Hand-over note after the visit to the moon-base training centre

They run a walk-through moon base for school groups and university teams. They want a black humanoid robot that walks on two legs and plays the base's caretaker: part person, part astronaut, with a rounded head, lit eyes, a backpack and two aerials. Between bookings, students will program it. Similar centres have asked too, so plan for 10 robots a year.

What they need:

- An adult's build, with the crown between 1.6 and 2.0 m. Nothing may reach the 2.5 m ceiling.
- Mass 79 kg.
- 2 kg in each hand at full reach, and at least 750 mm of forward reach from the shoulder to the middle of the grip. It picks up tools, sample boxes and bottles.
- Walking on dry, level indoor floors.
- A 48 V supply, to suit their chargers and bench supplies, and a one-hour session on one charge.
- A stop button on the robot and a stop by radio. Children stand near it, so a stop must leave it standing.
- Charging without opening anything. The main fuse and the plugs behind it must be reachable with hand tools. They have hex keys, a bench and a 250 kg hoist, and no machine tools.

Price: they can pay about 150,000 euros. Tooling for the first lot must stay under 20,000 euros in all.

Our side: we are a small robot builder with our own lathes and mills, and two fitters for assembly. Our printing supplier takes nothing larger than 350 x 350 x 400 mm.

# The design

**What the brief asks of the joints**

Held straight forward, the grip is 380 + 445 + 137 − 90 = 872 mm from the shoulder's pitch axis. The payload alone needs 2 × 9.81 × 0.872 = 17 N·m there.

Standing on one leg is harder. I estimate 91 kg in all, of which 18 kg is a leg. The other 73 kg hang about 0.246 m inside the standing hip: 73 × 9.81 × 0.246 = 176 N·m. This load sizes the hips.

**1. One joint module in several sizes**

There are 32 drives, and 22 of them are strain wave modules. Separate gear motors with outside cables would be simpler, but cables would hang at every limb. I use hollow reducers with frameless motors, so the harnesses run through the hips and through the arms' joints down to the wrist in a 10.7 mm bore.

All the modules share one driver board and one pair of encoder rings, and those with brakes share one brake. This serves the price. So does buying the reducers in sizes 14 to 25 complete with their output bearings.

**2. A hip that fits inside the thigh**

Pitch comes first, on a stub from the pelvis. Roll and yaw lie inside the thigh shell.

- A size 25 unit is rated at 87 N·m, half of what roll needs.
- A complete size 32 unit is about 140 mm across. The roll axis is 64 mm from the shell's flat inner wall, which leaves 128 mm.

I therefore build size 32 from a cup gear set, 110 mm across, in our own turned case (113 mm over its lip). Roll gives 2.4 × 120 × 0.65 = 187 N·m from the motor, with the gear rated at 178. Yaw gives 1.4 × 160 × 0.65 = 146 N·m.

**3. A knee driven from above**

The knee axis lies 182 mm behind the hip line, and so does the ankle. This brings the feet under the backpack's weight.

A module on the knee axis has a 115 mm flange, and the knee block is only 88 mm high. The module therefore stands in the thigh and drives the knee through two rods on 29 mm cranks.

At both ends of travel the lever shrinks to 29 × sin 35° = 16.6 mm. At the 160 N·m limit a rod carries 160 / 0.0166 = 9.6 kN, and its needle cups bear 11.4 kN. The rod's eye has 8 × 10 = 80 mm² of section, so it sees 120 MPa on average. The peak at its bore, with the cup pressed in, and its fatigue life in 7075 have still to be worked out.

**4. An ankle in a slim shin**

The shin's cover is 54 mm wide at the ankle, too narrow for a module of this torque. A motor in the calf turns a roller screw of 2 mm lead, which pushes a rod on a 22.5 mm lever: 200 / 0.0225 = 8.9 kN at peak. The two cups in each eye bear 23 kN. At −35° the lever falls to 18.4 mm and the peak torque to about 164 N·m.

Ankle roll has a size 17 module in the foot. A cradle carries both ends of the roll axis and stands on four load cells, so the robot feels where its weight lies.

**5. A waist that must not sway**

A strut leans back 35° from the pelvis to the chest. An open channel would be easier to machine, but it twists. I take closed box section, 76.2 × 50.8 × 3.175 mm, with a welded head.

**6. Hands with few motors**

Each hand has two fingers and a thumb. One motor pulls both fingers by tendons: 0.6 N·m / 2.5 mm = 240 N. I estimate 21 N at the pads. With a friction of 0.7 on both sides they hold 2 × 0.7 × 21 / 9.81 = 3 kg. A motor in every knuckle would add weight where the arm feels it most.

**7. Skins without injection moulds**

Injection moulds for some forty shells would pass 20,000 euros many times over. The shells are sintered PA12, mostly 1.5 mm thick, and the chest is parted to fit the supplier's machine. The two backpack lobes are 0.9 m tall. Printing them would mean gluing several pieces, so they are rotation-moulded in 2 mm polypropylene, with one simple mould a side.

**8. Power and stopping**

A 48 V, 20 Ah battery holds 960 Wh. The button and the radio work a two-channel relay. The computer puts both feet down, and 1.5 seconds later the contactors drop and 20 brakes close.

**Torque needed against torque rated, N·m**

The figures for the legs are for standing on one leg, upright unless stated. They assume a centre of mass about 110 mm behind the hip line, which is an estimate.

| Axis | Needed | Rated |
|---|---|---|
| Hip roll | 176 | 178 |
| Hip yaw, thigh raised 45° | up to 145, by estimate | 145 |
| Hip pitch | 73 × 9.81 × 0.11 = 79 | 87 |
| Knee | 84 × 9.81 × 0.07 = 58 | 87 |
| Ankle pitch | 91 × 9.81 × 0.07 = 62 | 75 (61 at −35°) |
| Elbow, payload only | 2 × 9.81 × 0.582 = 11 | 24 |
| Wrist, payload only | 2 × 9.81 × 0.137 = 2.7 | 7.8 |

**Making**

- Pelvis and chest frames: 6061 box section with 6.35 mm walls, sawn and milled. Opposite walls carry opposite joints.
- Yokes, cheeks, thigh brackets and ankle crosses: 7075, milled.
- Motor cans, rotor hubs, cable tubes and gear cases: turned.
- Knee shaft: case-hardening steel. The knee module's crank and the knee levers: 42CrMo4.
- Backpack frame, battery tray and neck bracket: 5052 sheet, laser cut and bent.
- Soles and finger pads: rubber sheet, cut to outline.
- Bought: reducers, gear sets, motors, brakes, bearings, roller screws, load cells, neck servos, hand motors, battery and switchgear.

**Assembly and service**

1. Build the modules on the bench.
2. Fit the hip modules to the pelvis frame.
3. Build each leg downward: yoke, roll, bracket, yaw, knee, thigh shell, shin, foot.
4. Add the waist, the strut and the chest frame, then close the pelvis.
5. Fit the neck servo and build the arms outward.
6. Fit the chest shells and the head.
7. Fit the loaded backpack on four long screws, then its panels.
8. Zero the joints while the robot hangs from the eye behind its hump.

Four screws free the hatch over the main fuse and the power board. The battery's own screws face the chest, so changing it means taking the backpack off.

**Check against the brief**

- Crown 1.6 to 2.0 m: met, 1,805 mm with the head level.
- Under 2.5 m: met with the feet flat, 2,249 mm at the long aerial and 1,525 + 186 + 660 = 2,371 mm at the fingertips of a hand held straight up. Bringing the thighs upright and leaning the torso back 5° add another 60 mm. On its toes, or leaning over on one leg, the robot could touch the ceiling, so the controller must keep both feet flat while a hand is raised.
- Mass 79 kg: missed, about 91 kg by estimate. The reducers and gear sets alone weigh about 28 kg. No part that can be spared weighs 12 kg, so the centre has to say whether 91 kg will do.
- Forward reach 750 mm: met, 872 mm.
- 2 kg a hand at full reach: met, with long holds on the brakes. With the arm's own weight I estimate 41 N·m forward and 48 sideways at a shoulder rated for 40 and 82 at peak. That allows short holds on the motors, not long ones. For those the controller must close the shoulder's brakes, which hold 1.5 × 100 = 150 N·m. Whether the hand spans their tools, boxes and bottles has to be tried on samples.
- Walking on level floors: to be tested. Hip roll has no sure reserve: its 165 to 185 N·m can pass the rated 178 with empty hands, and loaded hands add to that for part of a stride. Hip yaw has none either, and hip pitch about a tenth. For short spells roll and yaw bear 300 N·m and pitch 160, so the limit is heat: the controller must set both feet down before a hot hip motor loses current. The knees bend only backward, so the robot walks from a crouch, and the linkage has some play. Crouching brings the knee ahead of the weight, and on one leg its rating allows only 87 / (84 × 9.81) = 0.106 m between them. The crouch's depth and the heat in hip and knee motors must be worked out before release.
- 48 V: met by the battery, which charges to 54.6 V through a 5 A socket. The centre has to say whether its chargers and bench supplies suit that.
- One hour a charge: to be tested. It allows 960 W on average.
- Standing after a stop: missed. It depends on the computer getting both feet down. If that fails, the robot is caught on one foot, and ankle roll has no brake, so it can tip sideways: every 10 mm that its weight lies off the axis makes 91 × 9.81 × 0.01 = 9 N·m. The elbow's brake fits the module in the foot, but ankle pitch must then hold as well. At 25° its brake holds 106 × cos 25° = 96 N·m, and slips once the weight lies 96 / (91 × 9.81) = 0.108 m from the ankle, while the sole reaches 0.301 m ahead of it. A stop or a stronger brake for ankle pitch has to be worked out together with the brake on ankle roll. Hip roll needs a firmer hold too: its brake holds 1.5 × 120 = 180 N·m, and standing on one leg loads it with 165 to 185. Every driver must close its brake at once when the computer falls silent. Until the robot stays up with its computer cut off in mid-stride, it may walk near children only on a short line from the eye behind its hump to an overhead rail.
- Button and radio stop: met.
- Charging closed, fuse and plugs by hand tools: met, but the hatch's screws lie deep between the lobes and take a hex key 250 mm long.
- Price and tooling: not costed. Shared module parts, printed skins and simple lobe moulds serve them, but quotes must be set against the 150,000 and 20,000 euros before release.
- 10 a year: not shown. No process here needs a larger lot, but the hours of our machines and two fitters need adding up.
- Programming by students: open. The computer is in the model, but the software they would use has yet to be written.
- Printed pieces within 350 x 350 x 400 mm: met, the longest is 379 mm and the widest 344 mm.

The model below has neither the brakes on ankle roll nor the firmer hold on ankle pitch and hip roll yet, nor the rules set above for controller and drivers. They, the points still to be worked out, the quotes and the centre's answers on weight and supplies hold up its release.

design.py (build123d, millimetres) builds the pieces and their assembly, and ends with product, the parts list, where each made piece names the folder of its shop programs. Its other words: bodies: what moves as one, the first standing still; joins: how the copies of a body hold; joints: a tree, each at 0 in the pose drawn; loops: pins that close a linkage; couples: gears, screws, belts and cables; cables: drawn only; order: each copy with the way it comes from, and how far; show: about six seconds of the product at work; yearly: how many are made in a year; spec: the ratings, loads, sizes and flows of such a product; drives: what moves each axis; tools: tool points with their payload; balances: it walks, flies, swims or balances. Part 1 of 7:

FILE: design.py
"""A walking humanoid with a backpack: 32 drives, an aluminium skeleton and a skin of sintered nylon."""

import functools
import math
from bisect import bisect
from collections import defaultdict, namedtuple
from itertools import accumulate, product as pairs

from build123d import *


# ---------------------------------------------------------------- Skeleton. The robot faces -y, +x is its left.
LEG_X = 209
HIP_Z = 1030
HIP_ROLL_IN, HIP_ROLL_DROP = 12, 16  # the roll axis lies this far inside the leg's line, and under the pitch axis, where the dome is wide enough for its module
HIP_YAW_Z = 845  # output face of the module
KNEE_DRIVE_Z = 770
KNEE_Y, KNEE_Z = 182, 653
ANKLE_Z = 106
ANKLE_ROLL_Y, ANKLE_ROLL_Z = 130, 51  # seat of the module
WAIST_Y, BALL_Z = -75, 1095
CHEST_Y, WAIST_PITCH_Z = 100, 1345
SHOULDER_Z = 1525
SHOULDER_X, SHOULDER_RISE = 289, 90  # the roll axis, inside the shell
TWIST_DROP = 160  # seat of the module under the roll axis
UPPER_ARM, FOREARM = 380, 445
NECK_Y, NECK_Z = -44, 1560
HEAD_Y, HEAD_Z = -98, 1684

WAIST_TURN, HEAD_NOD = -5, 12
Pose = namedtuple("Pose", "pitch roll twist elbow wrist fingers thumb")
POSE = {1: Pose(-17, 15, 12, 38.5, -2, ((14, 8), (14, 36)), (2, 50)), -1: Pose(-10, 12.5, 14, 27.5, -4, ((16, 30), (16, 34)), (4, 47))}

# ---------------------------------------------------------------- Joint modules
Gear = namedtuple("Gear", "size od flange pcd holes screw body depth out length bore shaft face out_pcd out_holes out_screw input in_pcd rated peak grams ratio", defaults=[100])
Cup = namedtuple("Cup", "od flange pcd holes screw out face out_pcd out_holes out_screw rated peak ratio")
Motor = namedtuple("Motor", "od stack length gap_d bore rim torque peak grams")
Module = namedtuple("Module", "gear motor can_flange wall_z")
# Sizes 14 to 25 are bought hollow units, 25 of the high-torque series. Hip roll and hip yaw need size 32, and no unit of that size fits the thigh, so theirs is built up round a cup set.
# On one leg hip roll carries 165 to 185 N m (its motor gives 187 at 65 %), and hip yaw up to 145 with the thigh raised 45 degrees. Both drivers stop at 300.
# Size 14 is a special with its flange turned down from 74 to fit the wrist's drum.
HIP_MOTOR = Motor(85, 13, 24, 63, 51, 2.2, 1.4, 3.9, (334, 120))
MODULES = {
    "32L": Module(Cup(110, 14, 100, 12, 5, 54.5, 84, 57, 12, 5, 178, 300, 120), Motor(85, 23, 34, 63, 51, 2.2, 2.4, 6.7, (461, 191)), 3.5, -46.5),
    32: Module(Cup(110, 14, 100, 12, 5, 54.5, 84, 57, 12, 5, 145, 300, 160), HIP_MOTOR, 3.5, -36.5),
    25: Module(Gear(25, 115, 9, 102, 12, 4, 90, 27.5, 21, 55.5, 29, 35, 76, 57, 12, 4, 42, 35.5, 87, 204, (1428, 420, 200)), HIP_MOTOR, 7, -63),
    20: Module(Gear(20, 95, 8, 84, 12, 3, 74, 25.5, 19, 51.5, 21, 26, 62, 46, 8, 4, 34, 27.5, 40, 82, (938, 276, 120)), Motor(70, 10, 20, 51, 40, 2, 0.75, 2.1, (193, 72)), 5, -61),
    17: Module(Gear(17, 84, 7, 74, 12, 3, 64, 28.5, 20, 56.5, 19, 24, 54, 40, 12, 3, 32, 25.5, 24, 54, (680, 200, 100)), Motor(60, 10, 19, 43, 33, 1.8, 0.5, 1.4, (140, 54)), 5, -64.5),
    14: Module(Gear(14, 69, 7, 63, 8, 2.5, 54, 26, 19, 52.5, 14, 18, 45, 34, 8, 3, 27, 20.5, 7.8, 28, (455, 142, 74)), Motor(50, 8, 16, 35, 26, 1.6, 0.25, 0.7, (85, 33)), 5, -48.5),
}
ANKLE_MOTOR = Motor(70, 18, 28, 51, 40, 2, 1.25, 3.5, (273, 113))
CUP_SIZES = ("32L", 32)
CUP, CUP_BOSS, CUP_BORE, CUP_PCD, CUP_GRAMS = (80.7, 37.8, 1), (52, 6.8), 26, 40, (445, 178, 267)  # the flexspline: across, long, wall; its boss; and the set's three parts
GENERATOR, GENERATOR_SEAT, GENERATOR_PCD, CUP_WASHER_T = (77.2, 60), 3, 33, 3.04  # the wave generator across, and its recess
ROLLER, ROLLER_Z, CLAMP_PCDS, CLAMP_TS, NIP = (96, 80, 8), 41.5, (102, 73), (2.66, 3.04), 0.05  # the output bearing bears 670 N m of tilt; its two clamp rings nip it
CASE_D, CASE_BORE, CASE_WAIST, CASE_LIP = 108, 91, (94.4, 24, 40), (113, 3)  # a lip of the case and one of the can centre on the circular spline
SHAFT_BEARING, SHAFT_BEARING_Z, BEARING_PLATE = (52, 40, 7), -6, (87, 3, 57)  # the plate: across, thick, and its boss
CUP_CAN_D, CUP_PILOT, CUP_STACK_Z, CUP_HELD = 90, 40, -9.5, (3, 1.8)  # the screws that hold the module together, and how deep their heads are sunk
OUT_DOWEL = (5, 7)  # across, and deep in the output of size 25
PEAK_LIMIT = 160  # N m, set in the drivers of hip pitch, knee and waist pitch, to spare their screws, keys and pins
AIR_GAP, SEAL_GAP = 0.6, 0.45
CAN_WALL, CAN_WAIST, CAN_END, CAN_RIM = 2, 1.5, 3, 2.5  # side wall, wall round the stator, rear wall, and the rim that the board lies on
CAN_RECESS, CAN_EYE = 47, 31  # room for the sensors, and the hole for the encoders' rings
LEAD_HOLE, LEAD_R = 6.8, 25.4  # for three phase leads of 1.5 mm2, and the thin pairs of brake and thermistor
TAIL_D, TAIL_BORE, TAIL_FLATS = 19, 15, 17.5  # the rotor hub's tail carries the brake disc and the code ring
HUB_CUP, HUB_WEB, HUB_POCKETS = 3, 6, {25: (17.4, 12.4, 50), 20: (14.2, 8.6, 44)}  # the pockets: radius, width and angle
TUBE_D, TUBE_BORE, PILOT_H, TUBE_BEARING = 12.7, 10.7, 3.5, (19.05, 3.97)  # R1212, in the rotor hub
BRAKE_D, BRAKE_L, BRAKE_PCD, BRAKE_DISC = 56, 11, 39, (44, 7.2, 9.3)
CODE_RING, OUTPUT_RING, RING_GAP = (30, 18.3, 2.5, 5.5), (17.5, 2), 2  # both end this far from the board
BOARD_D, BOARD_T, BOARD_PCD, BOARD_EYE, BOARD_NOTCH = 62, 1.6, 53, 10, 7
CAP_D, CAP_H, CAP_WALL, CAP_BEVEL, CAP_GRIP, CAP_EYE = 65, 10, 1.2, 5, 4, 20
CABLE_WAY, BUSH_WALL, BUSH_L, EYE_BUSH = 11, 1.2, 2.3, (8.7, 12, 0.8)  # the eye bush: bore, and its flange
LEAD_IN = 0.5
GLUE_GAP, SLIP = 0.05, 0.05
OVER, UNDER = 0.02, 0.02  # a bush or cup is this much over its size, and the seat of a cup or dowel this much under
PRESS = OVER + UNDER
Pin = namedtuple("Pin", "d seat")
PINS = {20: Pin(20.01, 19.97), 15: Pin(15.01, 14.97), 12: Pin(12.01, 11.97)}  # m6, which takes up most of the needles' play
NEEDLE_PLAY, ROD_CUP = 0.02, (16, 10)
CLEAR = {2: 2.4, 2.5: 2.9, 3: 3.4, 4: 4.5, 5: 5.5, 6: 6.6, 8: 8.5}
PITCH = {2: 0.4, 2.5: 0.45, 3: 0.5, 4: 0.7, 5: 0.8, 6: 1, 8: 1.25}
PILOT_29, PILOT_42 = 2.3, 3.3  # holes for thread-forming screws

# ---------------------------------------------------------------- Skin
WALL = 1.5
SEAM, GROOVE = 0.6, (1.5, 0.6)  # a groove in the skin: width and depth
Bullet = namedtuple("Bullet", "radius height flat shift powers rim slot slot_y slot_top panel_w panel_top screw_z floor_hole boss_r")
THIGH = Bullet(105, 379, 79, 35, (2.7, 2.4), 27, 34, -5, 375, 64, 228, 186, 64, 81)
SHOULDER = Bullet(95, 310, 78, 39, (2.2, 3.2), 25, 18, 0, 304, 56, 105, 64, 64, 73)
THIGH_SLOT_HEAD = (48, 312)  # wide, and from this height: room for the yoke's pad as the leg swings out
THIGH_RIM_Z, SHOULDER_RIM_DROP = 725, 214
RIM_TAPER, RIM_BOSS_ANGLES = 11, (62, 118, 242, 298)
FLAT_WALL, PANEL_T, PANEL_SCREW_IN = 3, 1.5, 9
LUG_W, LUG_T, LUG_Z, LUG_RING, LUG_SCREWS, LUG_FOOT = 44, 13, (-8, 62), (46, 32, 6), (20, 75), -22
LUG_HUB = (12, 4)  # the knob in the middle of the ring: across and high
HIP_COLLAR = (90, 12, 4, 8)  # across, long, and long at its bottom and its top, where the thigh swings in
CALF = ((407, 126), (607, 148))  # heights and widths
CALF_EDGE, CALF_SCREW_X = 16, 34
SHIN = ((ANKLE_Z + 2, 54), (407, 86))
UPPER_SLEEVE, UPPER_SLEEVE_R, UPPER_SLEEVE_TOP, UPPER_SLEEVE_SCREW = (104, 92), 18, 156, 149
ARM_RIBS, ARM_RIB = (86, 106, 126), (44, 9)
FORE_SLEEVE = ((-FOREARM + 26, 45, 45), (-40, 71, 63))  # heights, widths and depths
SLEEVE_EDGE, SHIN_EDGE = 8, (5, 6)  # the blends along forearm and shin
ELBOW_D, ELBOW_L, WRIST_D, WRIST_L = 110, 148, 74, 94
PELVIS_HALF, PELVIS_EDGE, PELVIS_GROOVE, PELVIS_WALL, PELVIS_TOP = 109, (24, 16), 54, 1.6, 1100  # the edges above, and round the bottom
PELVIS_FRONT, PELVIS_REAR = (-187, -113), (121, 94)  # y at the top and at the bottom
PELVIS_SCREWS = ((-30, -45), (30, 40)), ((68, -45), (68, 40)), ((-34, -91), (34, -91))  # band, side cover, hatch
BALL_R, STRUT_COVER, STRUT_SPLIT = 72, (96, 105), 12
STRUT_COVER_SCREWS = (120, 210)  # along the strut
# The chest, row by row: height, front, rear, half width.
CHEST = ((1275, -164, 184, 168), (1400, -172, 184, 172), (1480, -168, 184, 172), (1525, -150, 184, 171), (1552, -118, 184, 170), (1570, -78, 184, 169), (1590, -40, 184, 168),
         (1620, -4, 184, 166), (1660, 11, 184, 162), (1710, 19, 181, 154), (1755, 34, 171, 135), (1780, 58, 153, 108), (1791, 83, 126, 70))
CHEST_MID, CHEST_FULL, CHEST_SEAM_Z, CHEST_WALL = 104, (2.35, 3.5), 1585, 2
CHEST_HEM = ((-180, 1284), (-4, 1334))
HEM_OPENING, BREAST_LIP = (108, -105), (138, 1450)  # the breast's edges are turned in: half width and front of the opening below; inner edge and top of the lips at the sides
ARCH = ((-4, 1450), (24, 1560), (88, 1606), (150, 1575), (176, 1520))
BREAST_SCREWS = ((-108, 1422), (108, 1422), (-108, 1571), (108, 1571))
HUMP_SCREWS, HUMP_TAB = ((-28, 1567), (28, 1567)), 7
BOX_W, BOX_Y, BOX_Z, BOX_EDGE = 190, (-236, -110), (1340, 1523), 26
BOX_RECESS, BOX_GROOVE_Z = (100, 22, 1384, 1489), 1502  # width, depth, from, to
BOX_SCREWS, BOX_SEAT_Y = tuple(pairs((-64, 64), (1375, 1480))), -176
PORTS = ((12, 1416, 50, 34), (33, 1455, 30, 19))  # x, z, outside, inside
STUD = (26, 20, 6, 10)  # across, high, floor, bore
FLANK_X, FLANK_Z, FLANK_STUDS = 66, (1325, 1472), ((85, 1420), (85, 1456))
FLANK_EDGE, FLANK_RIB = 18, (4, 3)  # the blend at its foot; the rib between the studs, wide and high
COLLAR_X, COLLAR_HALF, COLLAR_BOSS, COLLAR_SCREW = (151, 203), (43, 38), (46, 4), (189, 0)
DOME_Y, DOME_R, DOME_H, DOME_RIM = -60, 95, 113, 8
DOME_SCREWS = ((-36, -131), (36, -131), (-67, -20), (67, -20))
EYE_D, EYE_TURN, EYE_Z = 24, 31, 31
EAR_D, EAR_X, EAR_Z = 62, (91, 107), -4
MUZZLE_FRONT, MUZZLE_REAR = -157, -122
MUZZLE_FACE = ((34, -70), (38, -14), (24, 12))  # one half, from the chin up
MUZZLE_BACK = ((62, -54), (62, -16), (46, -5))
MUZZLE_SCREWS = ((-44, -36), (44, -36))
LOBE_X, LOBE_Y, LOBE_WALL, LOBE_EDGE = 91, 394, 2, 6
LOBE = ((988, 16), (1050, 59), (1150, 113), (1300, 168), (1450, 198), (1660, 209), (1760, 190), (1830, 144), (1868, 84), (1885, 0))  # heights and radii
LOBE_BEVEL = (160, 24)  # the flat ends this far from the middle, in a bevel of this angle
LOBE_SCOOP = ((70, 155), (191, 205, 60), (191, 330))  # radii about the shoulder's pitch axis, and x: room for the shell's top as the arm is raised
LOBE_SCREWS = (1250, 1420, 1600, 1750)
LOBE_SCREW_Y, LOBE_VENT, LOBE_VENT_D, LOBE_LEAD = 44, (LOBE_Y, 1720), 8, 10
RIVET_NUT_HOLE, RIVET_NUT_HEAD, RIVET_NUT_L, RIVET_NUT_THREAD = 6, (6.9, 0.5), 10, 4.5  # M4 with a reduced head
PACK_HALF = LOBE_X - RIVET_NUT_HEAD[1]
PACK_FRONT, PACK_FLANGE_Y, PACK_Z, PACK_T, PACK_FLANGE = 278, 410, (1075, 1800), 1.52, 17
PACK_SCREW_X, PACK_WAY = 82, (26, (0, 1433))  # the cables' hole
CLINCH_HOLE, CLINCH_NUT = 4.2, (6.3, 1.5, 0.9)  # M3: across, high, shank
HATCH_HALF, HATCH_Y, HATCH_Z, HATCH_SCREWS = 78, 513, (1415, 1794), (1600, 1770)
HATCH_BEVEL, MID_PANEL, MID_PANEL_BEVEL = 14, (484, 1212), (13, 30)  # the middle panel's foot in y and z, and its bevel
MID_PANEL_SCREWS, LOW_PANEL_SCREWS, PACK_CAP_SCREW = (1250, 1360), (1100, 1180), (79, 1790)
VENTS, VENT_X, VENT_Z = 4, {1: 52, -1: -33}, 1527  # the left one lies close by its lobe
VENT_FRAME, HATCH_DIMPLE = (36, 98, 22), (-66, 1566)  # a sunk panel round each vent: wide, high, and how far its middle lies below the slots'
STOP_AT, STOP_STEP = (56, 1690), (36, HATCH_Y - 30, 70)  # the button stands in a step beside the left lobe: its edge, floor and height
FITTINGS, FITTING_D = {"Key switch": ((57, 1625), 30), "Charge socket": ((57, 1590), 22)}, 16  # places and depths
RIB_Z, RIB_Y, RIB_SLOTS = (1385, 1569), (455, 552), (1454, 1496, 1538)
ANTENNAS, ANTENNA_Y = ((207, 1933, 2249), (257, 1912, 2094)), 420  # x, top of the socket, tip
MOUNT_TOP, SOCKET_D, SOCKET_DEPTH, ANTENNA_BASE = 1875, 23, 40, (16, 4, 7)  # the matching base: length, and its stud
ROD_D, TIP_L, TIP_D, TIP_DEPTH = 11.112, 68, 25, 25
FOOT = ((28, 0), (291, 0), (288, 37), (234, 69), (226, 100), (200, 100), (150, 114), (132, 114), (10, 73), (2, 58))
FOOT_HALF, FOOT_SPREAD, FOOT_LEAN = 75, 0.076, 0.27  # half width at the toe seam, its growth toward the heel, and its loss upward
TOE = ((-121, 0), (27, 0), (1.5, 56), (-128, 16))
TOE_TAPER = 0.11
SPUR = ((291.5, 0), (350, 0), (341, 26), (288.6, 36))
SPUR_HALF = 58
ANKLE_NOTCH, ANKLE_TROUGH_X, INSTEP_SLOT = 38, 59, (88, 9, 64.5, 14)  # the slot: width, height, z of its middle, y of its floor
SOLE_T, SOLE_PLATE_T, SOLE_RIB, COVER_HEM = 3, 3.5, 2.5, 2.5  # the ribs across the sole plate carry the load cells
SOLE_TOP = SOLE_T + SOLE_PLATE_T
SOLE = ((-52, -119, 8), (52, -119, 8), (64, 28), (81, 280, 8), (53, 280, 7), (46, 343, 8), (-46, 343, 8), (-53, 280, 7), (-81, 280, 8), (-64, 28))
SOLE_WALL, SOLE_WALL_T = ((50, -112), (67.5, 72, 600), (60, 232, 900), (44, 336)), 3.2  # the outside of a wall, seen from above
SOLE_WALL_TOP = ((-112, 13), (-108, 13, 20), (45, 33, 100), (232, 30, 100), (332, 14, 20), (336, 14))
FOOT_SCREWS, TOE_SCREWS, SPUR_SCREWS = ((-54, 40), (54, 40), (-70, 245), (70, 245)), ((-40, -10), (40, -10)), ((0, 304), (0, 324))
CELL, CELL_BUTTON, CELL_PCD, CELL_AT = (27, 7.5), (12, 2.5), 20.5, ((48.5, 70), (39, 227.5))  # the front pair, and the rear pair

FORK_X, FORK_Y, FORK_Z, FORK_R = (33, 56), 62, (595, 696), 14
SHIN_FORK_Y, SHIN_FORK_Z = 50, (600, 711)
BLOCK_R, BLOCK_GROOVES, BLOCK_GROOVE = 44, range(-33, 34, 11), (66, 128, 5, 0.8)  # the ribs on its sides: each groove from, to, wide and deep
ANKLE_EAR, ANKLE_EAR_X, ANKLE_EAR_RECESS = 64, (24.5, 47), (28, 2)
ROOT = (32, 52, 50)  # the hand's root: thickness, depth, reach
PALM_DEPTH, PALM_TOP, KNUCKLE_Z = (54, 78), -51, -117
KNUCKLE_RIDGE = (1, 3, 7)  # round the back of the hand: high, and from and to above the knuckles
FINGER_Y, FINGER_W, FINGER_L, FINGER_TIP = (-21, 21), 31, (46, 52), (24, 17)
FINGER_PAD, FINGER_PAD_Z, KNOT = (18, 38, 2), -31, (6, -16.5, 2)  # the hole that the knots are tied through: across, and z; and the tendon's hole
THUMB_AT, THUMB_KNUCKLE, THUMB_W, THUMB_LEAN = (-7, -28.2, -68), (43, -28), 24, 45
THUMB_NECK, THUMB_ROOM, THUMB_TOP, THUMB_SWING = (11, 16), 13, 14, 100  # the neck, wide and high, reaches round the palm's corner

# ---------------------------------------------------------------- Frames and links
PELVIS_BOX, PELVIS_BOX_WALL, PELVIS_BOX_Y, PELVIS_BOX_BEVEL = (165.1, 120.65), 6.35, (-103, 66), 13
CHEST_BOX, CHEST_BOX_WALL, CHEST_BOX_Z = (266.7, 152.4), 6.35, (1405, 1580)
SPACER_D, SPACER_WALL, SPACERS = 12.7, 3.175, tuple(pairs((-66, 66), (1432, 1566)))
PAD = 7  # a link's plate on an output
HIP_WEB, HIP_NECK, HIP_PAD_R, HIP_PAD = (-20.5, -8.5), 32, 40, 4.5  # the web stands between two rows of the pad's screws
HIP_BACK, HIP_HUG, HIP_FILLET = (10.5, 24.5), 57.5, 3.5  # the neck is thickened to this y between the pad's screws, and hugs the roll module
TETHER_Z, TETHER_EYE = 1564, (22, 18, 17, 4, 16)  # the eye's body across and high, its ring's two radii, and its stud's length
SHOULDER_WEB, SHOULDER_NECK, SHOULDER_RING_RISE = 14, 26, 5
THIGH_ANGLE, ARM_ANGLE = 15.875, 9.525  # walls of the angle sections
THIGH_PAD, THIGH_WEB, THIGH_RIB, THIGH_STEPS, THIGH_WAY = 10, 5, 14, (926, 968, 1000), (220.5, 955, 14)  # the bracket's upright is a channel: heights of its pocket and its pad, and the cable's hole
STRUT_TUBE, STRUT_WALL, STRUT_X = (76.2, 50.8), 3.175, (5, 21)  # a closed section, for the torso's sideways sway; and the faces of the ring at its head
STRUT_CAP, STRUT_SPIGOT, STRUT_WAY_X = (59, 6), 4, -22  # the cap: how far under the pitch axis, and how thick
STRUT_BOLTS, STRUT_DOWELS = tuple(pairs((-13, 13), (56, 84))), ((0, 56), (0, 84))  # across and along the strut
WAIST_HUB_T, WAIST_CHEEK, WAIST_CHEEK_HALF = 12, 9.5, 21
WAIST_PLATE_T, WAIST_PLATE_GRIP, WAIST_PLATE_BOLTS = 16, 11, (1412, 1446)
CHEST_UNIT = (-98, 1450)  # the second inertial unit, on the chest frame's rear wall
CORE_X, CORE_PAD, CORE_HALF, CORE_NECK, ELBOW_RING_X = (-10.5, -0.5), 8, 28, 14, 5.5
DRUM_WALL, DRUM_END, DRUM_DISH, DRUM_SEAM = 1.5, 1.21, 0.4, 0.5
ELBOW_SLOT, WRIST_SLOT = (42, 23), (33, 30)
ELBOW_WEB, ELBOW_LUG, ELBOW_LUG_BOLTS = 6, (20, 106), (72, 96)  # the lug's thickness and reach
SPAR, SPAR_X, SPAR_GAPS = (9.525, 28.575), 2, (60, 38)  # section, outer face, and from its ends to elbow and wrist
SPAR_HOLES = range(150, 360, 25)
WRIST_RING_T, WRIST_WEB, WRIST_BOLTS = 8, 6, (46, 60)
KNEE_HEAD_T, KNEE_HEAD_HALF, CHEEK_T, CHEEK_HALF, CHEEK_FLARE = 11, 43, 8, 32, (785, 828)
CHEEK_BOLTS, CHEEK_DOWELS = (-24, 24), (-36, 36)
KNEE_OUT_X = -4.5  # the knee module's output face
BLOCK_WALL, BLOCK_NOTCH = 2.5, (-36, -7)
BLOCK_BOLTS, BLOCK_TIES = ((16, -27), (16, 27), (36, -14), (36, 14)), ((141, 4), (141, 31))
CRANK_R, CRANK_TILT, CRANK_T, CRANK_PIN, CRANK_BOSS, CRANK_BORE, CRANK_JOURNAL = 29, 55, 13, 12, 21, 12, 19.97  # the journal is f7, in a wrapped bush
ROD_T, ROD_W, ROD_EYE, LEVER_T, LEVER_HUB, BELL_T, BELL_HUB, PLAY = 10, 10, 24, 10, 34, 12, 36, 0.5
KNEE_RING, KNEE_SENSOR, KNEE_SENSOR_Z = (28, 3), (12, 10, 3), 19.5  # the magnet ring on the knee's shaft, and its read head
KNEE_WASHER, ANKLE_WASHER = (34, 0.3), (32, 0.5)  # PTFE; they take the side load, which needles don't
GRIP_RING = (18, 1.2)  # keeps the thigh's rod on its pins
KNEE_PIN, KNEE_SQUARE, KEY = 20, (15, 1.7), (6, 32, 3.5)  # the key's width, length and depth in the shaft
SHIN_CHEEK_T, SHIN_LEGS = 10, (29.5, 47.5)
CLAMP_T, CLAMP_HALF, CLAMP_TOP, CLAMP_SLIT, CLAMP_SCREW_Z = 19, 18, 25, 4, 17  # the cheek's boss, which grips the shaft's square
SHIN_HEAD, SHIN_HEAD_Z, SHIN_SPIGOT = 88, (507, 523), (41.2, 6)
SHIN_TUBE, SHIN_TUBE_WALL, SHIN_SLOT_Z = 47.625, 3.175, (137, 222)
SHIN_SLEEVE_SCREW, SHIN_WINDOWS, SHIN_WINDOW = 376, (178, 254, 330), (26, 60, 12)
THRUST_D, THRUST_L, THRUST_FLANGE, THRUST_PCD = 34, 20, (52, 6), 43
ANKLE_CAN_FLANGE, ANKLE_CAN_PCD, ANKLE_STACK, ANKLE_WALL = (87, 5), 80, 18, 55  # heights over the shin's head
SCREW_D, SCREW_LEAD, SCREW_JOURNAL, SCREW_Z = 12, 2, 10, (422, 509, 541)
NUT_D, NUT_L, NUT_FLANGE, NUT_PCD = 24, 40, (40, 10), 32
SLIDER, SLIDER_Z, SLIDER_PIN_Z, SLIDER_EARS, STRIP = 38.1, (381, 468), 392, 22, (25, 56, 1.5)
STROKE_Z, STROKE_MAGNET, STROKE_SENSOR = 430, (8, 4), (14, 40, 6)
ANKLE_LEVER, ANKLE_PIN, ANKLE_ROD_PIN, ANKLE_ROD_W, ANKLE_ROD_CUPS = 22.5, 15, 12, 12, 2  # at 200 N m the rod carries 8.9 kN, and the cups of each eye bear 23
ANKLE_FLOOR_Z, ANKLE_LUG_X, ANKLE_LEVER_Y, ANKLE_LEVER_BOLTS, ANKLE_LEVER_DOWEL = (66, 80), 16, 184, tuple(pairs((-9, 9), (194, 204))), (0, 199)
TRUNNION_Y, TRUNNION_R, TRUNNION_PIN = (209, 221), 13, 24  # the cross's rear lug, and the length of its pin on the roll axis
ANKLE_SPACER, ANKLE_CAP_T = (19.05, 16.05), 1.6
FOOT_RING_T, FOOT_RING_HALF, FOOT_RING_LET_IN, FOOT_RING_LOW = 17, 44, 2, 12  # the ring is let into a groove in each gusset
FOOT_RING_BOLTS = ((112, 25), (112, 36), (112, 72))
CRADLE_Z, GUSSET_T, GUSSET_NOSE = SOLE_TOP + SOLE_RIB + CELL[1] + CELL_BUTTON[1], 9.525, 33  # ring, gussets and bridge make a cradle, which stands on the load cells alone
BRIDGE_Y, BRIDGE_TOP, BRIDGE_BOLTS = (221.5, 233.5), 43, (25, 37)
GUSSET = ((62, CRADLE_Z), (BRIDGE_Y[0], CRADLE_Z), (BRIDGE_Y[0], BRIDGE_TOP), (142, 50, 20), (131, 80, 3), (102, 80, 3), (84, GUSSET_NOSE, 8), (62, GUSSET_NOSE, 3))
SERVO, SERVO_AXIS, HORN, HORN_PCD, SERVO_SCREWS = (42, 64, 30), 21, (42, 4), 36, tuple(pairs((-16, 16), (-15, 37)))
NECK_D, NECK_FLANGE, NECK_PLATE = 30, 5, (-6.5, 2)
NECK_BRACKET_T, NECK_BRACKET_R, NECK_BRACKET_W, NECK_BRACKET_BOLTS = 4.76, 6, 54, tuple(pairs((-18, 18), (1478, 1500)))
HEAD_CORE = (58, -112, 24, -30)  # half width, front, rear, bottom
HEAD_BOARD, HEAD_BOARD_Y, HEAD_BOARD_SCREWS = (88, 26), -104, (-20, 20)
PALM_SPLIT, PALM_ROOF, PALM_SCREWS = -13.5, 5.5, ((-32.5, -104.7), (30, -86))
TWIST_Y, TWIST_MOTOR, TWIST_SHAFT, TWIST_SCREWS = -9, (29, 42), (9, 16.5, 4), ((0, -12), (12, 0), (0, 12))  # the shaft's diameter, length, and its flat
GRIP_MOTOR, GRIP_SHAFT, GRIP_AT, GRIP_TURN = (20, 33), (5, 5, 2), (16, -94), (40, 460)  # the spool's turn to open and to shut
SPOOL_HUB, SPOOL_DRUM, SPOOL_GAP, SPOOL_JOURNAL = (14, 5.5), (4, 6), 1, 2.2  # across and long, its distance from the motor, and the end that runs in the palm
HAND_DRIVER, HAND_DRIVER_Z = (22, 24, 8), 55
TENDON_D, TENDON_Y, TENDON_WAY, CORD_D, CORD_WAY, EYELET = 1, (-21, 25), 2.5, 3, 4, (3, 1.4, 3)  # where the two tendons leave the palm; a ceramic eyelet's outside, bore and length
THUMB_SERVO, THUMB_SERVO_Z, THUMB_SHAFT = (23.5, 8, 17), -84, (35, 1.5)  # the shaft's length, and its flat
COIL_ROOM = (12, 29, 3)  # the hand's cable lies coiled in the root: inside, outside, depth
KNUCKLE_R, FINGER_BACK, TONGUE_W, FINGER_PIN, FINGER_GAP, FINGER_WALL, KNUCKLE_RANGE = 8, 16, 15, 4, 0.4, 2, 80
TENDON_X, TIP_TENDON_X, CORD_X = -5, -3.3, 12  # the tendon's lever is shorter at the second joint, so that a fingertip can pinch without curling up

# Bought units on the backpack's front wall: their places (x, z), then width, height and depth.
UNITS = {"Battery": (((0, 1257),), 140, 330, 95), "Contactor": (((-42, 1541), (42, 1541)), 40, 36, 55), "Main fuse": (((0, 1541),), 36, 24, 30), "Computer": (((0, 1635),), 116, 110, 50),
         "Converter": (((-28, 1721),), 84, 50, 25), "Safety relay": (((44, 1721),), 46, 50, 80), "Brake chopper": (((-32, 1772),), 72, 40, 30), "Radio": (((39, 1772),), 60, 40, 18)}
POWER_BOARD, POWER_BOARD_Z, POWER_BOARD_SCREWS, STANDOFF = (136, 76), 1480, tuple(pairs((-62, 62), (-32, 32))), (4.2, 10)
SOCKETS = {"plus": (9, 22), "minus": (-9, 22), "chopper": (-32, 30), "precharge": (48, 29), "converter": (50, 16), "CAN": (0, -31), "sound": (-58, 6), "head": (-58, -6),  # on the power board
           "trunk": (-3.6, -22), "left arm": (36, -24), "right arm": (-36, -24), "left arm CAN": (48, -31), "trunk CAN": (19, -31), "neck CAN": (-19, -31), "right arm CAN": (-48, -31),
           "left fan": (56, 0), "right fan": (56, -12)}
TRAY_T, TRAY_SHELF, SHEET_R, WINDOW_R = 1.52, 80, 2, 15
PELVIS_UNITS = {"Inertial unit": ((0, 44), 36, 24, 12), "Junction box": ((0, -72), 44, 36, 18)}  # on the pelvis frame's floor


# ---------------------------------------------------------------- Features
TOP, SIDE, FRONT = Plane.XY, Plane.YZ, Plane.XZ  # sketches in (x, y), (y, z) and (x, z)
CUT, KEEP = Mode.SUBTRACT, Mode.INTERSECT
CENTRE = ((0, 0),)


def polar(r, angle, x=0, y=0):
    return x + r * math.cos(math.radians(angle)), y + r * math.sin(math.radians(angle))


def bolt_circle(pcd, count, start=0, x=0, y=0):
    return [polar(pcd / 2, start + k * 360 / count, x, y) for k in range(count)]


def outline(*corners):
    """A polygon; a corner (x, y, r) is rounded to r."""
    points, turns = [Vector(c[0], c[1]) for c in corners], []
    for k, (p, corner) in enumerate(zip(points, corners)):
        r = corner[2] if len(corner) > 2 else 0
        a, b = (points[k - 1] - p).normalized(), (points[(k + 1) % len(points)] - p).normalized()
        half = math.radians(a.get_angle(b)) / 2
        turns.append((p + a * (r / math.tan(half)), p + (a + b).normalized() * (r / math.sin(half) - r), p + b * (r / math.tan(half))) if r else (p, None, p))
    edges = []
    for (start, middle, end), following in zip(turns, turns[1:] + turns[:1]):
        edges += [Edge.make_three_point_arc(start, middle, end)] if middle is not None else []
        edges += [Edge.make_line(end, following[0])] if (end - following[0]).length > 1e-6 else []
    return Face(Wire(edges))


def oblong(u0, u1, v0, v1, r=0):
    return outline((u0, v0, r), (u1, v0, r), (u1, v1, r), (u0, v1, r))


def centred(w, h, r=0, u=0, v=0):
    return oblong(u - w / 2, u + w / 2, v - h / 2, v + h / 2, r)


def faceted(w, h, cut):
    half = [(w / 2 - cut, -h / 2), (w / 2, cut - h / 2), (w / 2, h / 2 - cut), (w / 2 - cut, h / 2)]
    return outline(*half, *((-u, -v) for u, v in half))


def hull(*circles):
    """The outline that a band takes round circles (x, y, r), listed anticlockwise."""
    ways = [math.degrees(math.atan2(b[1] - a[1], b[0] - a[0]) - math.acos((a[2] - b[2]) / math.dist(a[:2], b[:2]))) for a, b in zip(circles, circles[1:] + circles[:1])]
    edges = []
    for k, ((x, y, r), (x1, y1, r1)) in enumerate(zip(circles, circles[1:] + circles[:1])):
        start, sweep = ways[k - 1], (ways[k] - ways[k - 1]) % 360
        edges += [Edge.make_three_point_arc(*(polar(r, start + sweep * f, x, y) for f in (0, 0.5, 1)))] if r else []
        edges.append(Edge.make_line(polar(r, ways[k], x, y), polar(r1, ways[k], x1, y1)))
    return Face(Wire(edges))


def disc(r, x=0, y=0):
    return Face(Wire.make_circle(r, Plane((x, y, 0))))


def kidney(r, wide, angle):
    """A slot with round ends, on an arc about +x."""
    a, b, half = polar(r, -angle / 2), polar(r, angle / 2), wide / 2
    arcs = ([polar(r + half, k * angle / 2) for k in (-1, 0, 1)], [polar(half, angle / 2 + 90 * k, *b) for k in (0, 1, 2)],
            [polar(r - half, k * angle / 2) for k in (1, 0, -1)], [polar(half, 90 * k - angle / 2, *a) for k in (2, 3, 4)])
    return Face(Wire([Edge.make_three_point_arc(*arc) for arc in arcs]))


def blended(r, first, *others):
    """Outlines joined into one, with the inside corners rounded for the cutter."""
    face = first.fuse(*others).clean().faces()[0]
    return face.fillet_2d(r, [v for v in face.vertices() if sum(face.is_inside((*polar(0.5, a, v.X, v.Y), 0)) for a in range(5, 360, 10)) > 19])


def level(plane, at):
    """The sketch plane moved to that x, y or z."""
    return plane.offset(-at if plane is FRONT else at)


def prism(plane, sketch, start, end, mode=Mode.ADD):
    way = level(plane, end).origin - level(plane, start).origin
    extrude(level(plane, start) * sketch, way.length, way.normalized(), mode=mode)


def taper(plane, *sections, mode=Mode.ADD):
    """A straight loft through (level, sketch) pairs."""
    loft([level(plane, at) * sketch for at, sketch in sections], ruled=True, mode=mode)


def turned(profile, plane=TOP, points=CENTRE, mode=Mode.ADD):
    """A profile of (radius, level) corners, revolved about the plane's normal at each point."""
    sign = -1 if plane is FRONT else 1
    solid = Solid.revolve(Plane.XZ * outline(*dict.fromkeys((c[0], sign * c[1], *c[2:]) for c in profile)), 360, Axis.Z)
    add([solid.moved(plane.location * Pos(u, v)) for u, v in points], mode=mode)


def boss(plane, points, d, start, end, mode=Mode.ADD):
    turned([(0, start), (d / 2, start), (d / 2, end), (0, end)], plane, points, mode)


def holes(plane, points, d, start, end):
    boss(plane, points, d, start, end, CUT)


def sleeve(outside, inside, start, end, plane=TOP):
    turned([(inside / 2, start), (outside / 2, start), (outside / 2, end), (inside / 2, end)], plane)


def seat(plane, points, d, start, end):
    """A bore with a lead-in at its start."""
    way = math.copysign(LEAD_IN, end - start)
    turned([(0, start), (d / 2 + LEAD_IN, start), (d / 2, start + way), (d / 2, end), (0, end)], plane, points, CUT)


def tapped(plane, points, d, start, end):
    """Blind threads, with the drilled run-out under them."""
    core, floor = (d - PITCH[d]) / 2, end + math.copysign(2 * PITCH[d], end - start)
    turned([(0, start), (d / 2, start), (d / 2, end), (core, end), (core, floor), (0, floor)], plane, points, CUT)


def even(rows, count):
    """Rows at even steps, on curves that pass through the given ones and never overshoot them."""
    steps = [math.hypot(b[0] - a[0], max(abs(v - u) for u, v in zip(a[1:], b[1:]))) for a, b in zip(rows, rows[1:])]
    rates = [[(v - u) / h for u, v in zip(a, b)] for a, b, h in zip(rows, rows[1:], steps)]
    slopes = [rates[0], *([2 * p * q / (p + q) if p * q > 0 else 0 for p, q in zip(a, b)] for a, b in zip(rates, rates[1:])), rates[-1]]
    run, out = [0, *accumulate(steps)], []
    for i in range(count):
        k = min(bisect(run, s := i * run[-1] / (count - 1)) - 1, len(steps) - 1)
        t, h = (s - run[k]) / steps[k], steps[k]
        out.append([(1 + 2 * t) * (1 - t) ** 2 * a + t * (1 - t) ** 2 * h * p + t * t * (3 - 2 * t) * b + t * t * (t - 1) * h * q for a, b, p, q in zip(rows[k], rows[k + 1], slopes[k], slopes[k + 1])])
    return out


def inset(points, wall):
    """A run of (radius, height) points that rises, moved into the solid by wall."""
    moved = []
    for k, (r, z) in enumerate(points):
        a, b = points[max(k - 1, 0)], points[min(k + 1, len(points) - 1)]
        run = math.dist(a, b)
        moved.append((r - wall * (b[1] - a[1]) / run, z + wall * (b[0] - a[0]) / run))
    return moved


def shrunk(corners, wall):
    """An anticlockwise polygon with each side moved in by wall."""
    moved = []
    for k, corner in enumerate(corners):
        p = Vector(corner[:2])
        a, b = (p - Vector(corners[k - 1][:2])).normalized(), (Vector(corners[(k + 1) % len(corners)][:2]) - p).normalized()
        q = p + Vector(-a.Y - b.Y, a.X + b.X) * (wall / (1 + a.dot(b)))
        moved.append((q.X, q.Y, *(max(r - wall, 1) for r in corner[2:])))
    return moved


def mirrored(part):
    return mirror(part, Plane.YZ)


# ---------------------------------------------------------------- Thigh and shoulder shells: z = 0 on the rim, +x outward
@functools.cache
def bullet_body(size, wall=0):
    """A dome of circles whose middles drift toward the flat side as they shrink."""
    turns = [k * math.pi / 800 for k in range(385)]
    fine = [(size.radius * math.cos(t) ** (2 / size.powers[1]), size.height * math.sin(t) ** (2 / size.powers[0])) for t in turns] + [(5, size.height)]
    run = [0, *accumulate(math.dist(a, b) * (1 + 2 * (b[1] / size.height) ** 6) for a, b in zip(fine, fine[1:]))]
    rows = [fine[min(bisect(run, run[-1] * k / 23) - 1, len(fine) - 1)] for k in range(23)] + fine[-1:]
    moved = inset(rows, wall)
    moved[0] = (moved[0][0], -bool(wall))
    return Solid.make_loft([Wire.make_circle(r, Plane((-size.shift * (1 - outer / size.radius), 0, z), (-1, 0, 0), (0, 0, 1))) for (outer, _), (r, z) in zip(rows, moved)])


def rim_screws(size):
    return [polar(size.boss_r, angle) for angle in RIM_BOSS_ANGLES]


def panel_screws(size):
    return [(size.slot_y + side * (size.panel_w / 2 - PANEL_SCREW_IN), size.screw_z) for side in (-1, 1)]


def bullet_shell(size):
    reach = size.radius + 10
    with BuildPart() as room:
        add(bullet_body(size, WALL))
        prism(TOP, oblong(-reach, FLAT_WALL - size.flat, -reach, reach), -2, size.height, CUT)
        for angle in RIM_BOSS_ANGLES:  # bosses for the rim's screws
            prism(TOP, hull((*polar(size.boss_r, angle), 4.5), (*polar(reach, angle), 2)), -2, 12, CUT)
    with BuildPart() as shell:
        add(bullet_body(size))
        prism(TOP, oblong(-reach, -size.flat, -reach, reach), -2, size.height, CUT)
        add(room.part, mode=CUT)
        holes(TOP, rim_screws(size), PILOT_29, 0, 10)
        prism(SIDE, oblong(size.slot_y - size.slot / 2, size.slot_y + size.slot / 2, -20, size.slot_top, 6), -reach, -30, CUT)  # way of the yoke
        prism(SIDE, centred(size.panel_w + SEAM, 2 * size.panel_top + SEAM, 0, size.slot_y), -reach, PANEL_T - size.flat, CUT)
        holes(SIDE, panel_screws(size), CLEAR[4], -reach, FLAT_WALL + 1 - size.flat)
    return shell.part


def bullet_panel(size):
    """Closes the slot under the yoke"""
    with BuildPart() as panel:
        prism(SIDE, oblong(size.slot_y - size.panel_w / 2, size.slot_y + size.panel_w / 2, 0, size.panel_top), -size.flat, PANEL_T - size.flat)
        holes(SIDE, panel_screws(size), CLEAR[4], -size.flat, 0)
    return panel.part


def bullet_rim(size):
    def cone(wall):
        with BuildPart() as body:
            turned([(0, wall - size.rim), (size.radius - RIM_TAPER - wall, wall - size.rim), (size.radius - wall, 0), (0, 0)])
            prism(FRONT, outline((wall - size.flat, 0), (RIM_TAPER + wall - size.flat, -size.rim), (-size.radius, -size.rim), (-size.radius, 0)), -size.radius, size.radius, CUT)
        return body.part

    outer, room = cone(0), cone(WALL)
    with BuildPart() as rim:
        add(outer)
        add(room, mode=CUT)
        boss(TOP, rim_screws(size), 10, 1 - size.rim, 0)
        holes(TOP, CENTRE, 2 * size.floor_hole, -size.rim, 0)
        holes(TOP, rim_screws(size), 3.2, -size.rim, 0)
        holes(TOP, rim_screws(size), 6.6, -size.rim, -4)
    return rim.part


def make_thigh_shell():
    plain, face = bullet_shell(THIGH), THIGH.radius + 1
    with BuildPart() as shell:
        add(plain)
        prism(SIDE, oblong(-THIGH_SLOT_HEAD[0] / 2, THIGH_SLOT_HEAD[0] / 2, THIGH_SLOT_HEAD[1], THIGH.slot_top, 6), -face, -30, CUT)
        prism(SIDE, oblong(-8, 8, 8, LUG_SCREWS[1] + 8, 7), face - 6, face)  # seat of the lug
        holes(SIDE, [(0, z) for z in LUG_SCREWS], CLEAR[3], face - 6, face)
    return shell.part


def make_thigh_panel():
    return bullet_panel(THIGH)


def make_thigh_rim_front():
    whole, face = bullet_rim(THIGH), THIGH.radius + 1
    with BuildPart() as half:  # in halves, to pass the knee drive
        add(whole)
        prism(FRONT, outline((face - 5, LUG_Z[0] - 0.3), (face + LUG_T, LUG_Z[0] - 0.3), (face + LUG_T - 6, LUG_FOOT), (face - 10.5, LUG_FOOT)), -LUG_W / 2, LUG_W / 2)  # the lug's foot
        split(bisect_by=FRONT, keep=Keep.TOP)
    return half.part


def make_thigh_rim_rear():
    return mirror(make_thigh_rim_front(), FRONT)


def make_thigh_lug():
    face = THIGH.radius + 1
    floor = face + LUG_T - 2
    with BuildPart() as lug:
        prism(SIDE, hull((LUG_W / 2 - 2, LUG_Z[0] + 2, 2), (0, LUG_Z[1], LUG_RING[0] / 2 + 4), (2 - LUG_W / 2, LUG_Z[0] + 2, 2)), face, face + LUG_T)
        seat(SIDE, [(0, LUG_Z[1])], LUG_RING[0] + 0.3, face + LUG_T, floor)
        turned([(0, floor), (LUG_HUB[0] / 2, floor), (LUG_HUB[0] / 2, floor + LUG_HUB[1], 3), (0, floor + LUG_HUB[1])], SIDE, [(0, LUG_Z[1])])
        holes(SIDE, [(0, z) for z in LUG_SCREWS], PILOT_29, face, face + 8.5)
    return lug.part


def make_lug_ring():
    outer, inner, high = LUG_RING[0] / 2, LUG_RING[1] / 2, LUG_RING[2]
    with BuildPart() as ring:
        turned([(inner - 3, 0), (outer - 0.3, 0), (outer, 0.3), (outer, high - 2), (outer - 2, high), (inner + 1, high), (inner - 3, 2)])
    return ring.part


def make_shoulder_shell():
    return bullet_shell(SHOULDER)


def make_shoulder_panel():
    return bullet_panel(SHOULDER)


def make_shoulder_rim():
    return bullet_rim(SHOULDER)


def make_shoulder_collar():
    """Half of the block between chest and shell. Origin on the pitch axis, at the chest's middle."""
    (x0, x1), (deep, high), middle = COLLAR_X, COLLAR_HALF, sum(COLLAR_X) / 2
    with BuildPart() as collar:
        prism(FRONT, outline((x0, -high), (x1, -high, 8), (x1, high, 14), (x0, high)), -deep, -SHOULDER_WEB / 2)
        prism(FRONT, outline((x0, WALL - high), (x1 - WALL, WALL - high, 6), (x1 - WALL, high - WALL, 12), (x0, high - WALL)), WALL - deep, 0, CUT)
        turned([(0, -deep), (COLLAR_BOSS[0] / 2, -deep), (COLLAR_BOSS[0] / 2, -deep - COLLAR_BOSS[1], 2), (0, -deep - COLLAR_BOSS[1])], FRONT, [(middle, 0)])
        holes(SIDE, CENTRE, MODULES[20].gear.body + 3, x0, x0 + 7)
        boss(FRONT, [COLLAR_SCREW], 10, -deep, -SHOULDER_WEB / 2)
        holes(FRONT, [COLLAR_SCREW], CLEAR[3], -deep, 0)
        holes(FRONT, [COLLAR_SCREW], 6.4, -deep - COLLAR_BOSS[1], -SHOULDER_WEB / 2 - 3)
    return collar.part


# ---------------------------------------------------------------- Arm sleeves: origin on the elbow, +x outward
SLEEVE_SCREW = (sum(CORE_X) / 2, UPPER_SLEEVE_SCREW)

def make_upper_sleeve_left():
    wide, deep = UPPER_SLEEVE
    fold = Plane(origin=(0, 0, 0), x_dir=(1, 0, 0), z_dir=(0, *polar(1, 60)))  # parallel to the forearm's face when it is bent 120 degrees
    with BuildPart() as skin:
        prism(TOP, centred(wide, deep, UPPER_SLEEVE_R), 20, UPPER_SLEEVE_TOP)
        prism(TOP, oblong(WALL - wide / 2, wide / 2 - 5, WALL - deep / 2, deep / 2 - WALL, UPPER_SLEEVE_R - WALL), 20, UPPER_SLEEVE_TOP, CUT)
        holes(SIDE, CENTRE, ELBOW_D + 1.2, -wide, wide)
        for z in ARM_RIBS:
            prism(SIDE, centred(*ARM_RIB, 2, 0, z), wide / 2 - 3.5, wide / 2, CUT)
        prism(fold, oblong(-FORE_SLEEVE[1][1] / 2 - 1, FORE_SLEEVE[1][1] / 2 + 1, -100, 0), 0, FORE_SLEEVE[1][2] / 2 + 1.5, CUT)  # room for the bent forearm
        for side in (-1, 1):  # bosses on the core's edges
            boss(FRONT, [SLEEVE_SCREW], 10, side * (CORE_HALF + 0.1), side * (deep / 2 - 1))
            holes(FRONT, [SLEEVE_SCREW], 6.4, side * (CORE_HALF + 4.1), side * deep)
        holes(FRONT, [SLEEVE_SCREW], CLEAR[3], -deep, deep)
    return skin.part


def make_upper_sleeve_right():
    return mirrored(make_upper_sleeve_left())


def make_forearm_sleeve():
    with BuildPart() as room:
        taper(TOP, *((z, centred(w - 2 * WALL, d - 2 * WALL, SLEEVE_EDGE - WALL)) for z, w, d in FORE_SLEEVE))
        for z in (-130, 70 - FOREARM):  # bulkheads that ride on the spar
            prism(TOP, centred(80, 80), z, z + 4, CUT)
        prism(TOP, centred(SPAR[0] + 0.5, SPAR[1] + 0.5, 0, SPAR_X - SPAR[0] / 2), *(z for z, _, _ in FORE_SLEEVE))
        prism(TOP, oblong(-19, 0, -5, 5), *(z for z, _, _ in FORE_SLEEVE))  # cable way
    with BuildPart() as skin:
        taper(TOP, *((z, centred(w, d, SLEEVE_EDGE)) for z, w, d in FORE_SLEEVE))
        add(room.part, mode=CUT)
        holes(SIDE, CENTRE, ELBOW_D + 1.2, -50, 50)
        holes(SIDE, [(0, -FOREARM)], WRIST_D + 1.2, -50, 50)
        holes(SIDE, [(0, -z) for z in ELBOW_LUG_BOLTS], 9, -50, -20)  # for the spar's screws
    return skin.part


# ---------------------------------------------------------------- Calf and shin covers: origin on the floor under the knee
def calf_body(wall=0):
    with BuildPart() as body:
        taper(TOP, (CALF[0][0] + wall, centred(CALF[0][1] - 2 * wall, CALF[0][1] - 2 * wall)), (CALF[1][0] - wall, centred(CALF[1][1] - 2 * wall, CALF[1][1] - 2 * wall)))
        fillet(body.edges(), CALF_EDGE - wall)
    return body.part


def make_calf_cover():
    outer, room, screws = calf_body(), calf_body(WALL), [(side * CALF_SCREW_X, 0) for side in (-1, 1)]
    with BuildPart() as cover:
        add(outer)
        add(room, mode=CUT)
        prism(TOP, centred(2 * FORK_X[1] + 2, 2 * SHIN_FORK_Y + 2, 1), CALF[1][0] - 10, CALF[1][0], CUT)
        prism(TOP, centred(SHIN_TUBE + 0.6, SHIN_TUBE + 0.6), CALF[0][0], CALF[0][0] + 10, CUT)
        boss(TOP, screws, 12, CALF[0][0] + 1, SHIN_HEAD_Z[0])  # posts up to the shin's head
        holes(TOP, screws, CLEAR[4], CALF[0][0], SHIN_HEAD_Z[0])
        holes(TOP, screws, 8, CALF[0][0], SHIN_HEAD_Z[0] - 4)
        prism(TOP, centred(2 * ANKLE_LUG_X + 4, 72, 2), CALF[0][0], CALF[0][0] + 5, CUT)  # way of the cable, and of the ankle's lever in assembly
    return cover.part


SHIN_LID_SCREWS = [(side * 33, SHIN[1][0] - 12) for side in (-1, 1)]


def shin_skin(keep):
    """The lid is the rear face, with its two blends."""
    (z0, w0), (z1, w1) = SHIN
    with BuildPart() as skin:
        taper(TOP, (z0, centred(w0, w0 + 2, SHIN_EDGE[0])), (z1, centred(w1, w1, SHIN_EDGE[1])))
        taper(TOP, (z0, centred(w0 - 2 * WALL, w0 + 2 - 2 * WALL, SHIN_EDGE[0] - WALL)), (z1, centred(w1 - 2 * WALL, w1 - 2 * WALL, SHIN_EDGE[1] - WALL)), mode=CUT)
        boss(FRONT, SHIN_LID_SCREWS, 10, 22, w1 / 2 - WALL)
        prism(FRONT, centred(w1 - 4, 6, 0, 0, SHIN_LID_SCREWS[0][1]) - centred(66, 10, 0, 0, SHIN_LID_SCREWS[0][1]), 22, 33)
        prism(SIDE, outline((w0 / 2 - SHIN_EDGE[0] + 0.5, z0), (w1, z0), (w1, z1), (w1 / 2 - SHIN_EDGE[1] - 0.5, z1)), -w1, w1, keep)
        for x0, x1 in ((ANKLE_EAR_X[0] - 0.6, w1), (-w1, 0.6 - ANKLE_EAR_X[0])):
            holes(SIDE, [(0, ANKLE_Z)], ANKLE_EAR + 3, x0, x1)
    return skin.part


def make_shin_sleeve():
    plain = shin_skin(CUT)
    with BuildPart() as skin:
        add(plain)
        holes(FRONT, SHIN_LID_SCREWS, PILOT_29, 23, 40)
    return skin.part


def make_shin_lid():
    plain, (z0, _), (_, w1) = shin_skin(KEEP), *SHIN
    with BuildPart() as lid:
        add(plain)
        prism(FRONT, oblong(-ANKLE_LUG_X - 1.5, ANKLE_LUG_X + 1.5, z0 - 5, ANKLE_Z + 32, 3), 0, w1, CUT)  # room for the ankle's lever
        boss(FRONT, [(0, SHIN_SLEEVE_SCREW)], 12, SHIN_TUBE / 2, w1 / 2 - 2.8)
        holes(FRONT, [(0, SHIN_SLEEVE_SCREW)], CLEAR[3], 0, w1)
        holes(FRONT, [(0, SHIN_SLEEVE_SCREW)], 6.4, SHIN_TUBE / 2 + 5, w1)
        holes(FRONT, SHIN_LID_SCREWS, 3.2, 0, w1)
        holes(FRONT, SHIN_LID_SCREWS, 6.2, w1 / 2 - 3.5, w1)
    return lid.part


# ---------------------------------------------------------------- Foot covers: origin on the floor under the hip
def wedge(profile, half, spread, wall=0):
    """A side profile between two faces that lean in upward."""
    plan = lambda z: outline(*((side * (half - wall + spread * (y - FOOT[0][0]) - FOOT_LEAN * z), y) for side, y in ((-1, -140), (1, -140), (1, 360), (-1, 360))))
    with BuildPart() as body:
        prism(SIDE, outline(*shrunk(profile, wall)), -120, 120)
        taper(TOP, (-2, plan(-2)), (125, plan(125)), mode=KEEP)
    return body.part


def between_sides(line, by=0):
    """The outline between one side's line and its mirror image, moved out by that much."""
    right = [(x + by, *rest) for x, *rest in line]
    return outline(*right, *((-x, *rest) for x, *rest in right[::-1]))


def sole_walls(gap=0):
    with BuildPart() as walls:
        prism(TOP, between_sides(SOLE_WALL, gap), SOLE_T, 40)
        prism(TOP, between_sides(SOLE_WALL, -SOLE_WALL_T - gap), SOLE_T, 40, CUT)
        prism(SIDE, outline((SOLE_WALL_TOP[-1][0], 0), (SOLE_WALL_TOP[0][0], 0), *((y, z + gap, *r) for y, z, *r in SOLE_WALL_TOP)), -100, 100, KEEP)
    return walls.part


def on_sole_plate(outer, room, screws, high):
    """A cover with bosses that stand on the sole plate"""
    ways = sole_walls(0.8)
    with BuildPart() as inside:
        add(room)
        holes(TOP, screws, 9, SOLE_TOP, 125)
    with BuildPart() as cover:
        add(outer)
        add(inside.part, mode=CUT)
        prism(TOP, centred(200, 800), -2, COVER_HEM, CUT)  # the sole stands proud
        prism(TOP, outline(*shrunk(SOLE, -0.6)), 0, SOLE_TOP, CUT)
        holes(TOP, screws, PILOT_29, SOLE_TOP, SOLE_TOP + high)
        add(ways, mode=CUT)  # the plate's walls pass from cover to cover
    return cover.part


def foot_body(wall=0):
    plain, (wide, high, z, floor) = wedge(FOOT, FOOT_HALF, FOOT_SPREAD, wall), INSTEP_SLOT
    instep = [e for e in plain.edges() if e.length > 100 and e.center().Z > 85 and abs(e.center().X) > 30]
    with BuildPart() as body:
        add(plain.fillet(15 - wall, instep))
        prism(FRONT, centred(wide + 2 * wall, high + 2 * wall, 4 + wall, 0, z), -10, floor + wall, CUT)
    return body.part


def make_foot_cover():
    with BuildPart() as room:
        add(foot_body(WALL))
        for side in (-1, 1):
            holes(SIDE, [(KNEE_Y, ANKLE_Z)], 2 * (ANKLE_NOTCH + WALL), side * ANKLE_TROUGH_X, side * 100)
    shell = on_sole_plate(foot_body(), room.part, FOOT_SCREWS, 10)
    with BuildPart() as cover:
        add(shell)
        holes(SIDE, [(KNEE_Y, ANKLE_Z)], 2 * ANKLE_NOTCH, -100, 100)
        prism(TOP, oblong(-ANKLE_TROUGH_X, ANKLE_TROUGH_X, KNEE_Y - ANKLE_NOTCH - 2, KNEE_Y + ANKLE_NOTCH), ANKLE_Z - 20, 125, CUT)
    return cover.part


def make_toe_cap():
    return on_sole_plate(wedge(TOE, FOOT_HALF, TOE_TAPER), wedge(TOE, FOOT_HALF, TOE_TAPER, WALL), TOE_SCREWS, 10)


def make_heel_spur():
    half = SPUR_HALF + TOE_TAPER * (SPUR[0][0] + 25 - FOOT[0][0])
    return on_sole_plate(wedge(SPUR, half, -TOE_TAPER), wedge(SPUR, half, -TOE_TAPER, WALL), SPUR_SCREWS, 10)


# ---------------------------------------------------------------- Pelvis and waist covers, in the robot's coordinates
PELVIS_FLOOR = HIP_Z - PELVIS_BOX[1] / 2
STRUT_LEAN = math.degrees(math.atan2(CHEST_Y - WAIST_Y, WAIST_PITCH_Z - BALL_Z))
STRUT_L = math.hypot(CHEST_Y - WAIST_Y, WAIST_PITCH_Z - BALL_Z)
STRUT = Pos(0, WAIST_Y, BALL_Z) * Rot(-STRUT_LEAN, 0, 0)  # z runs up the strut
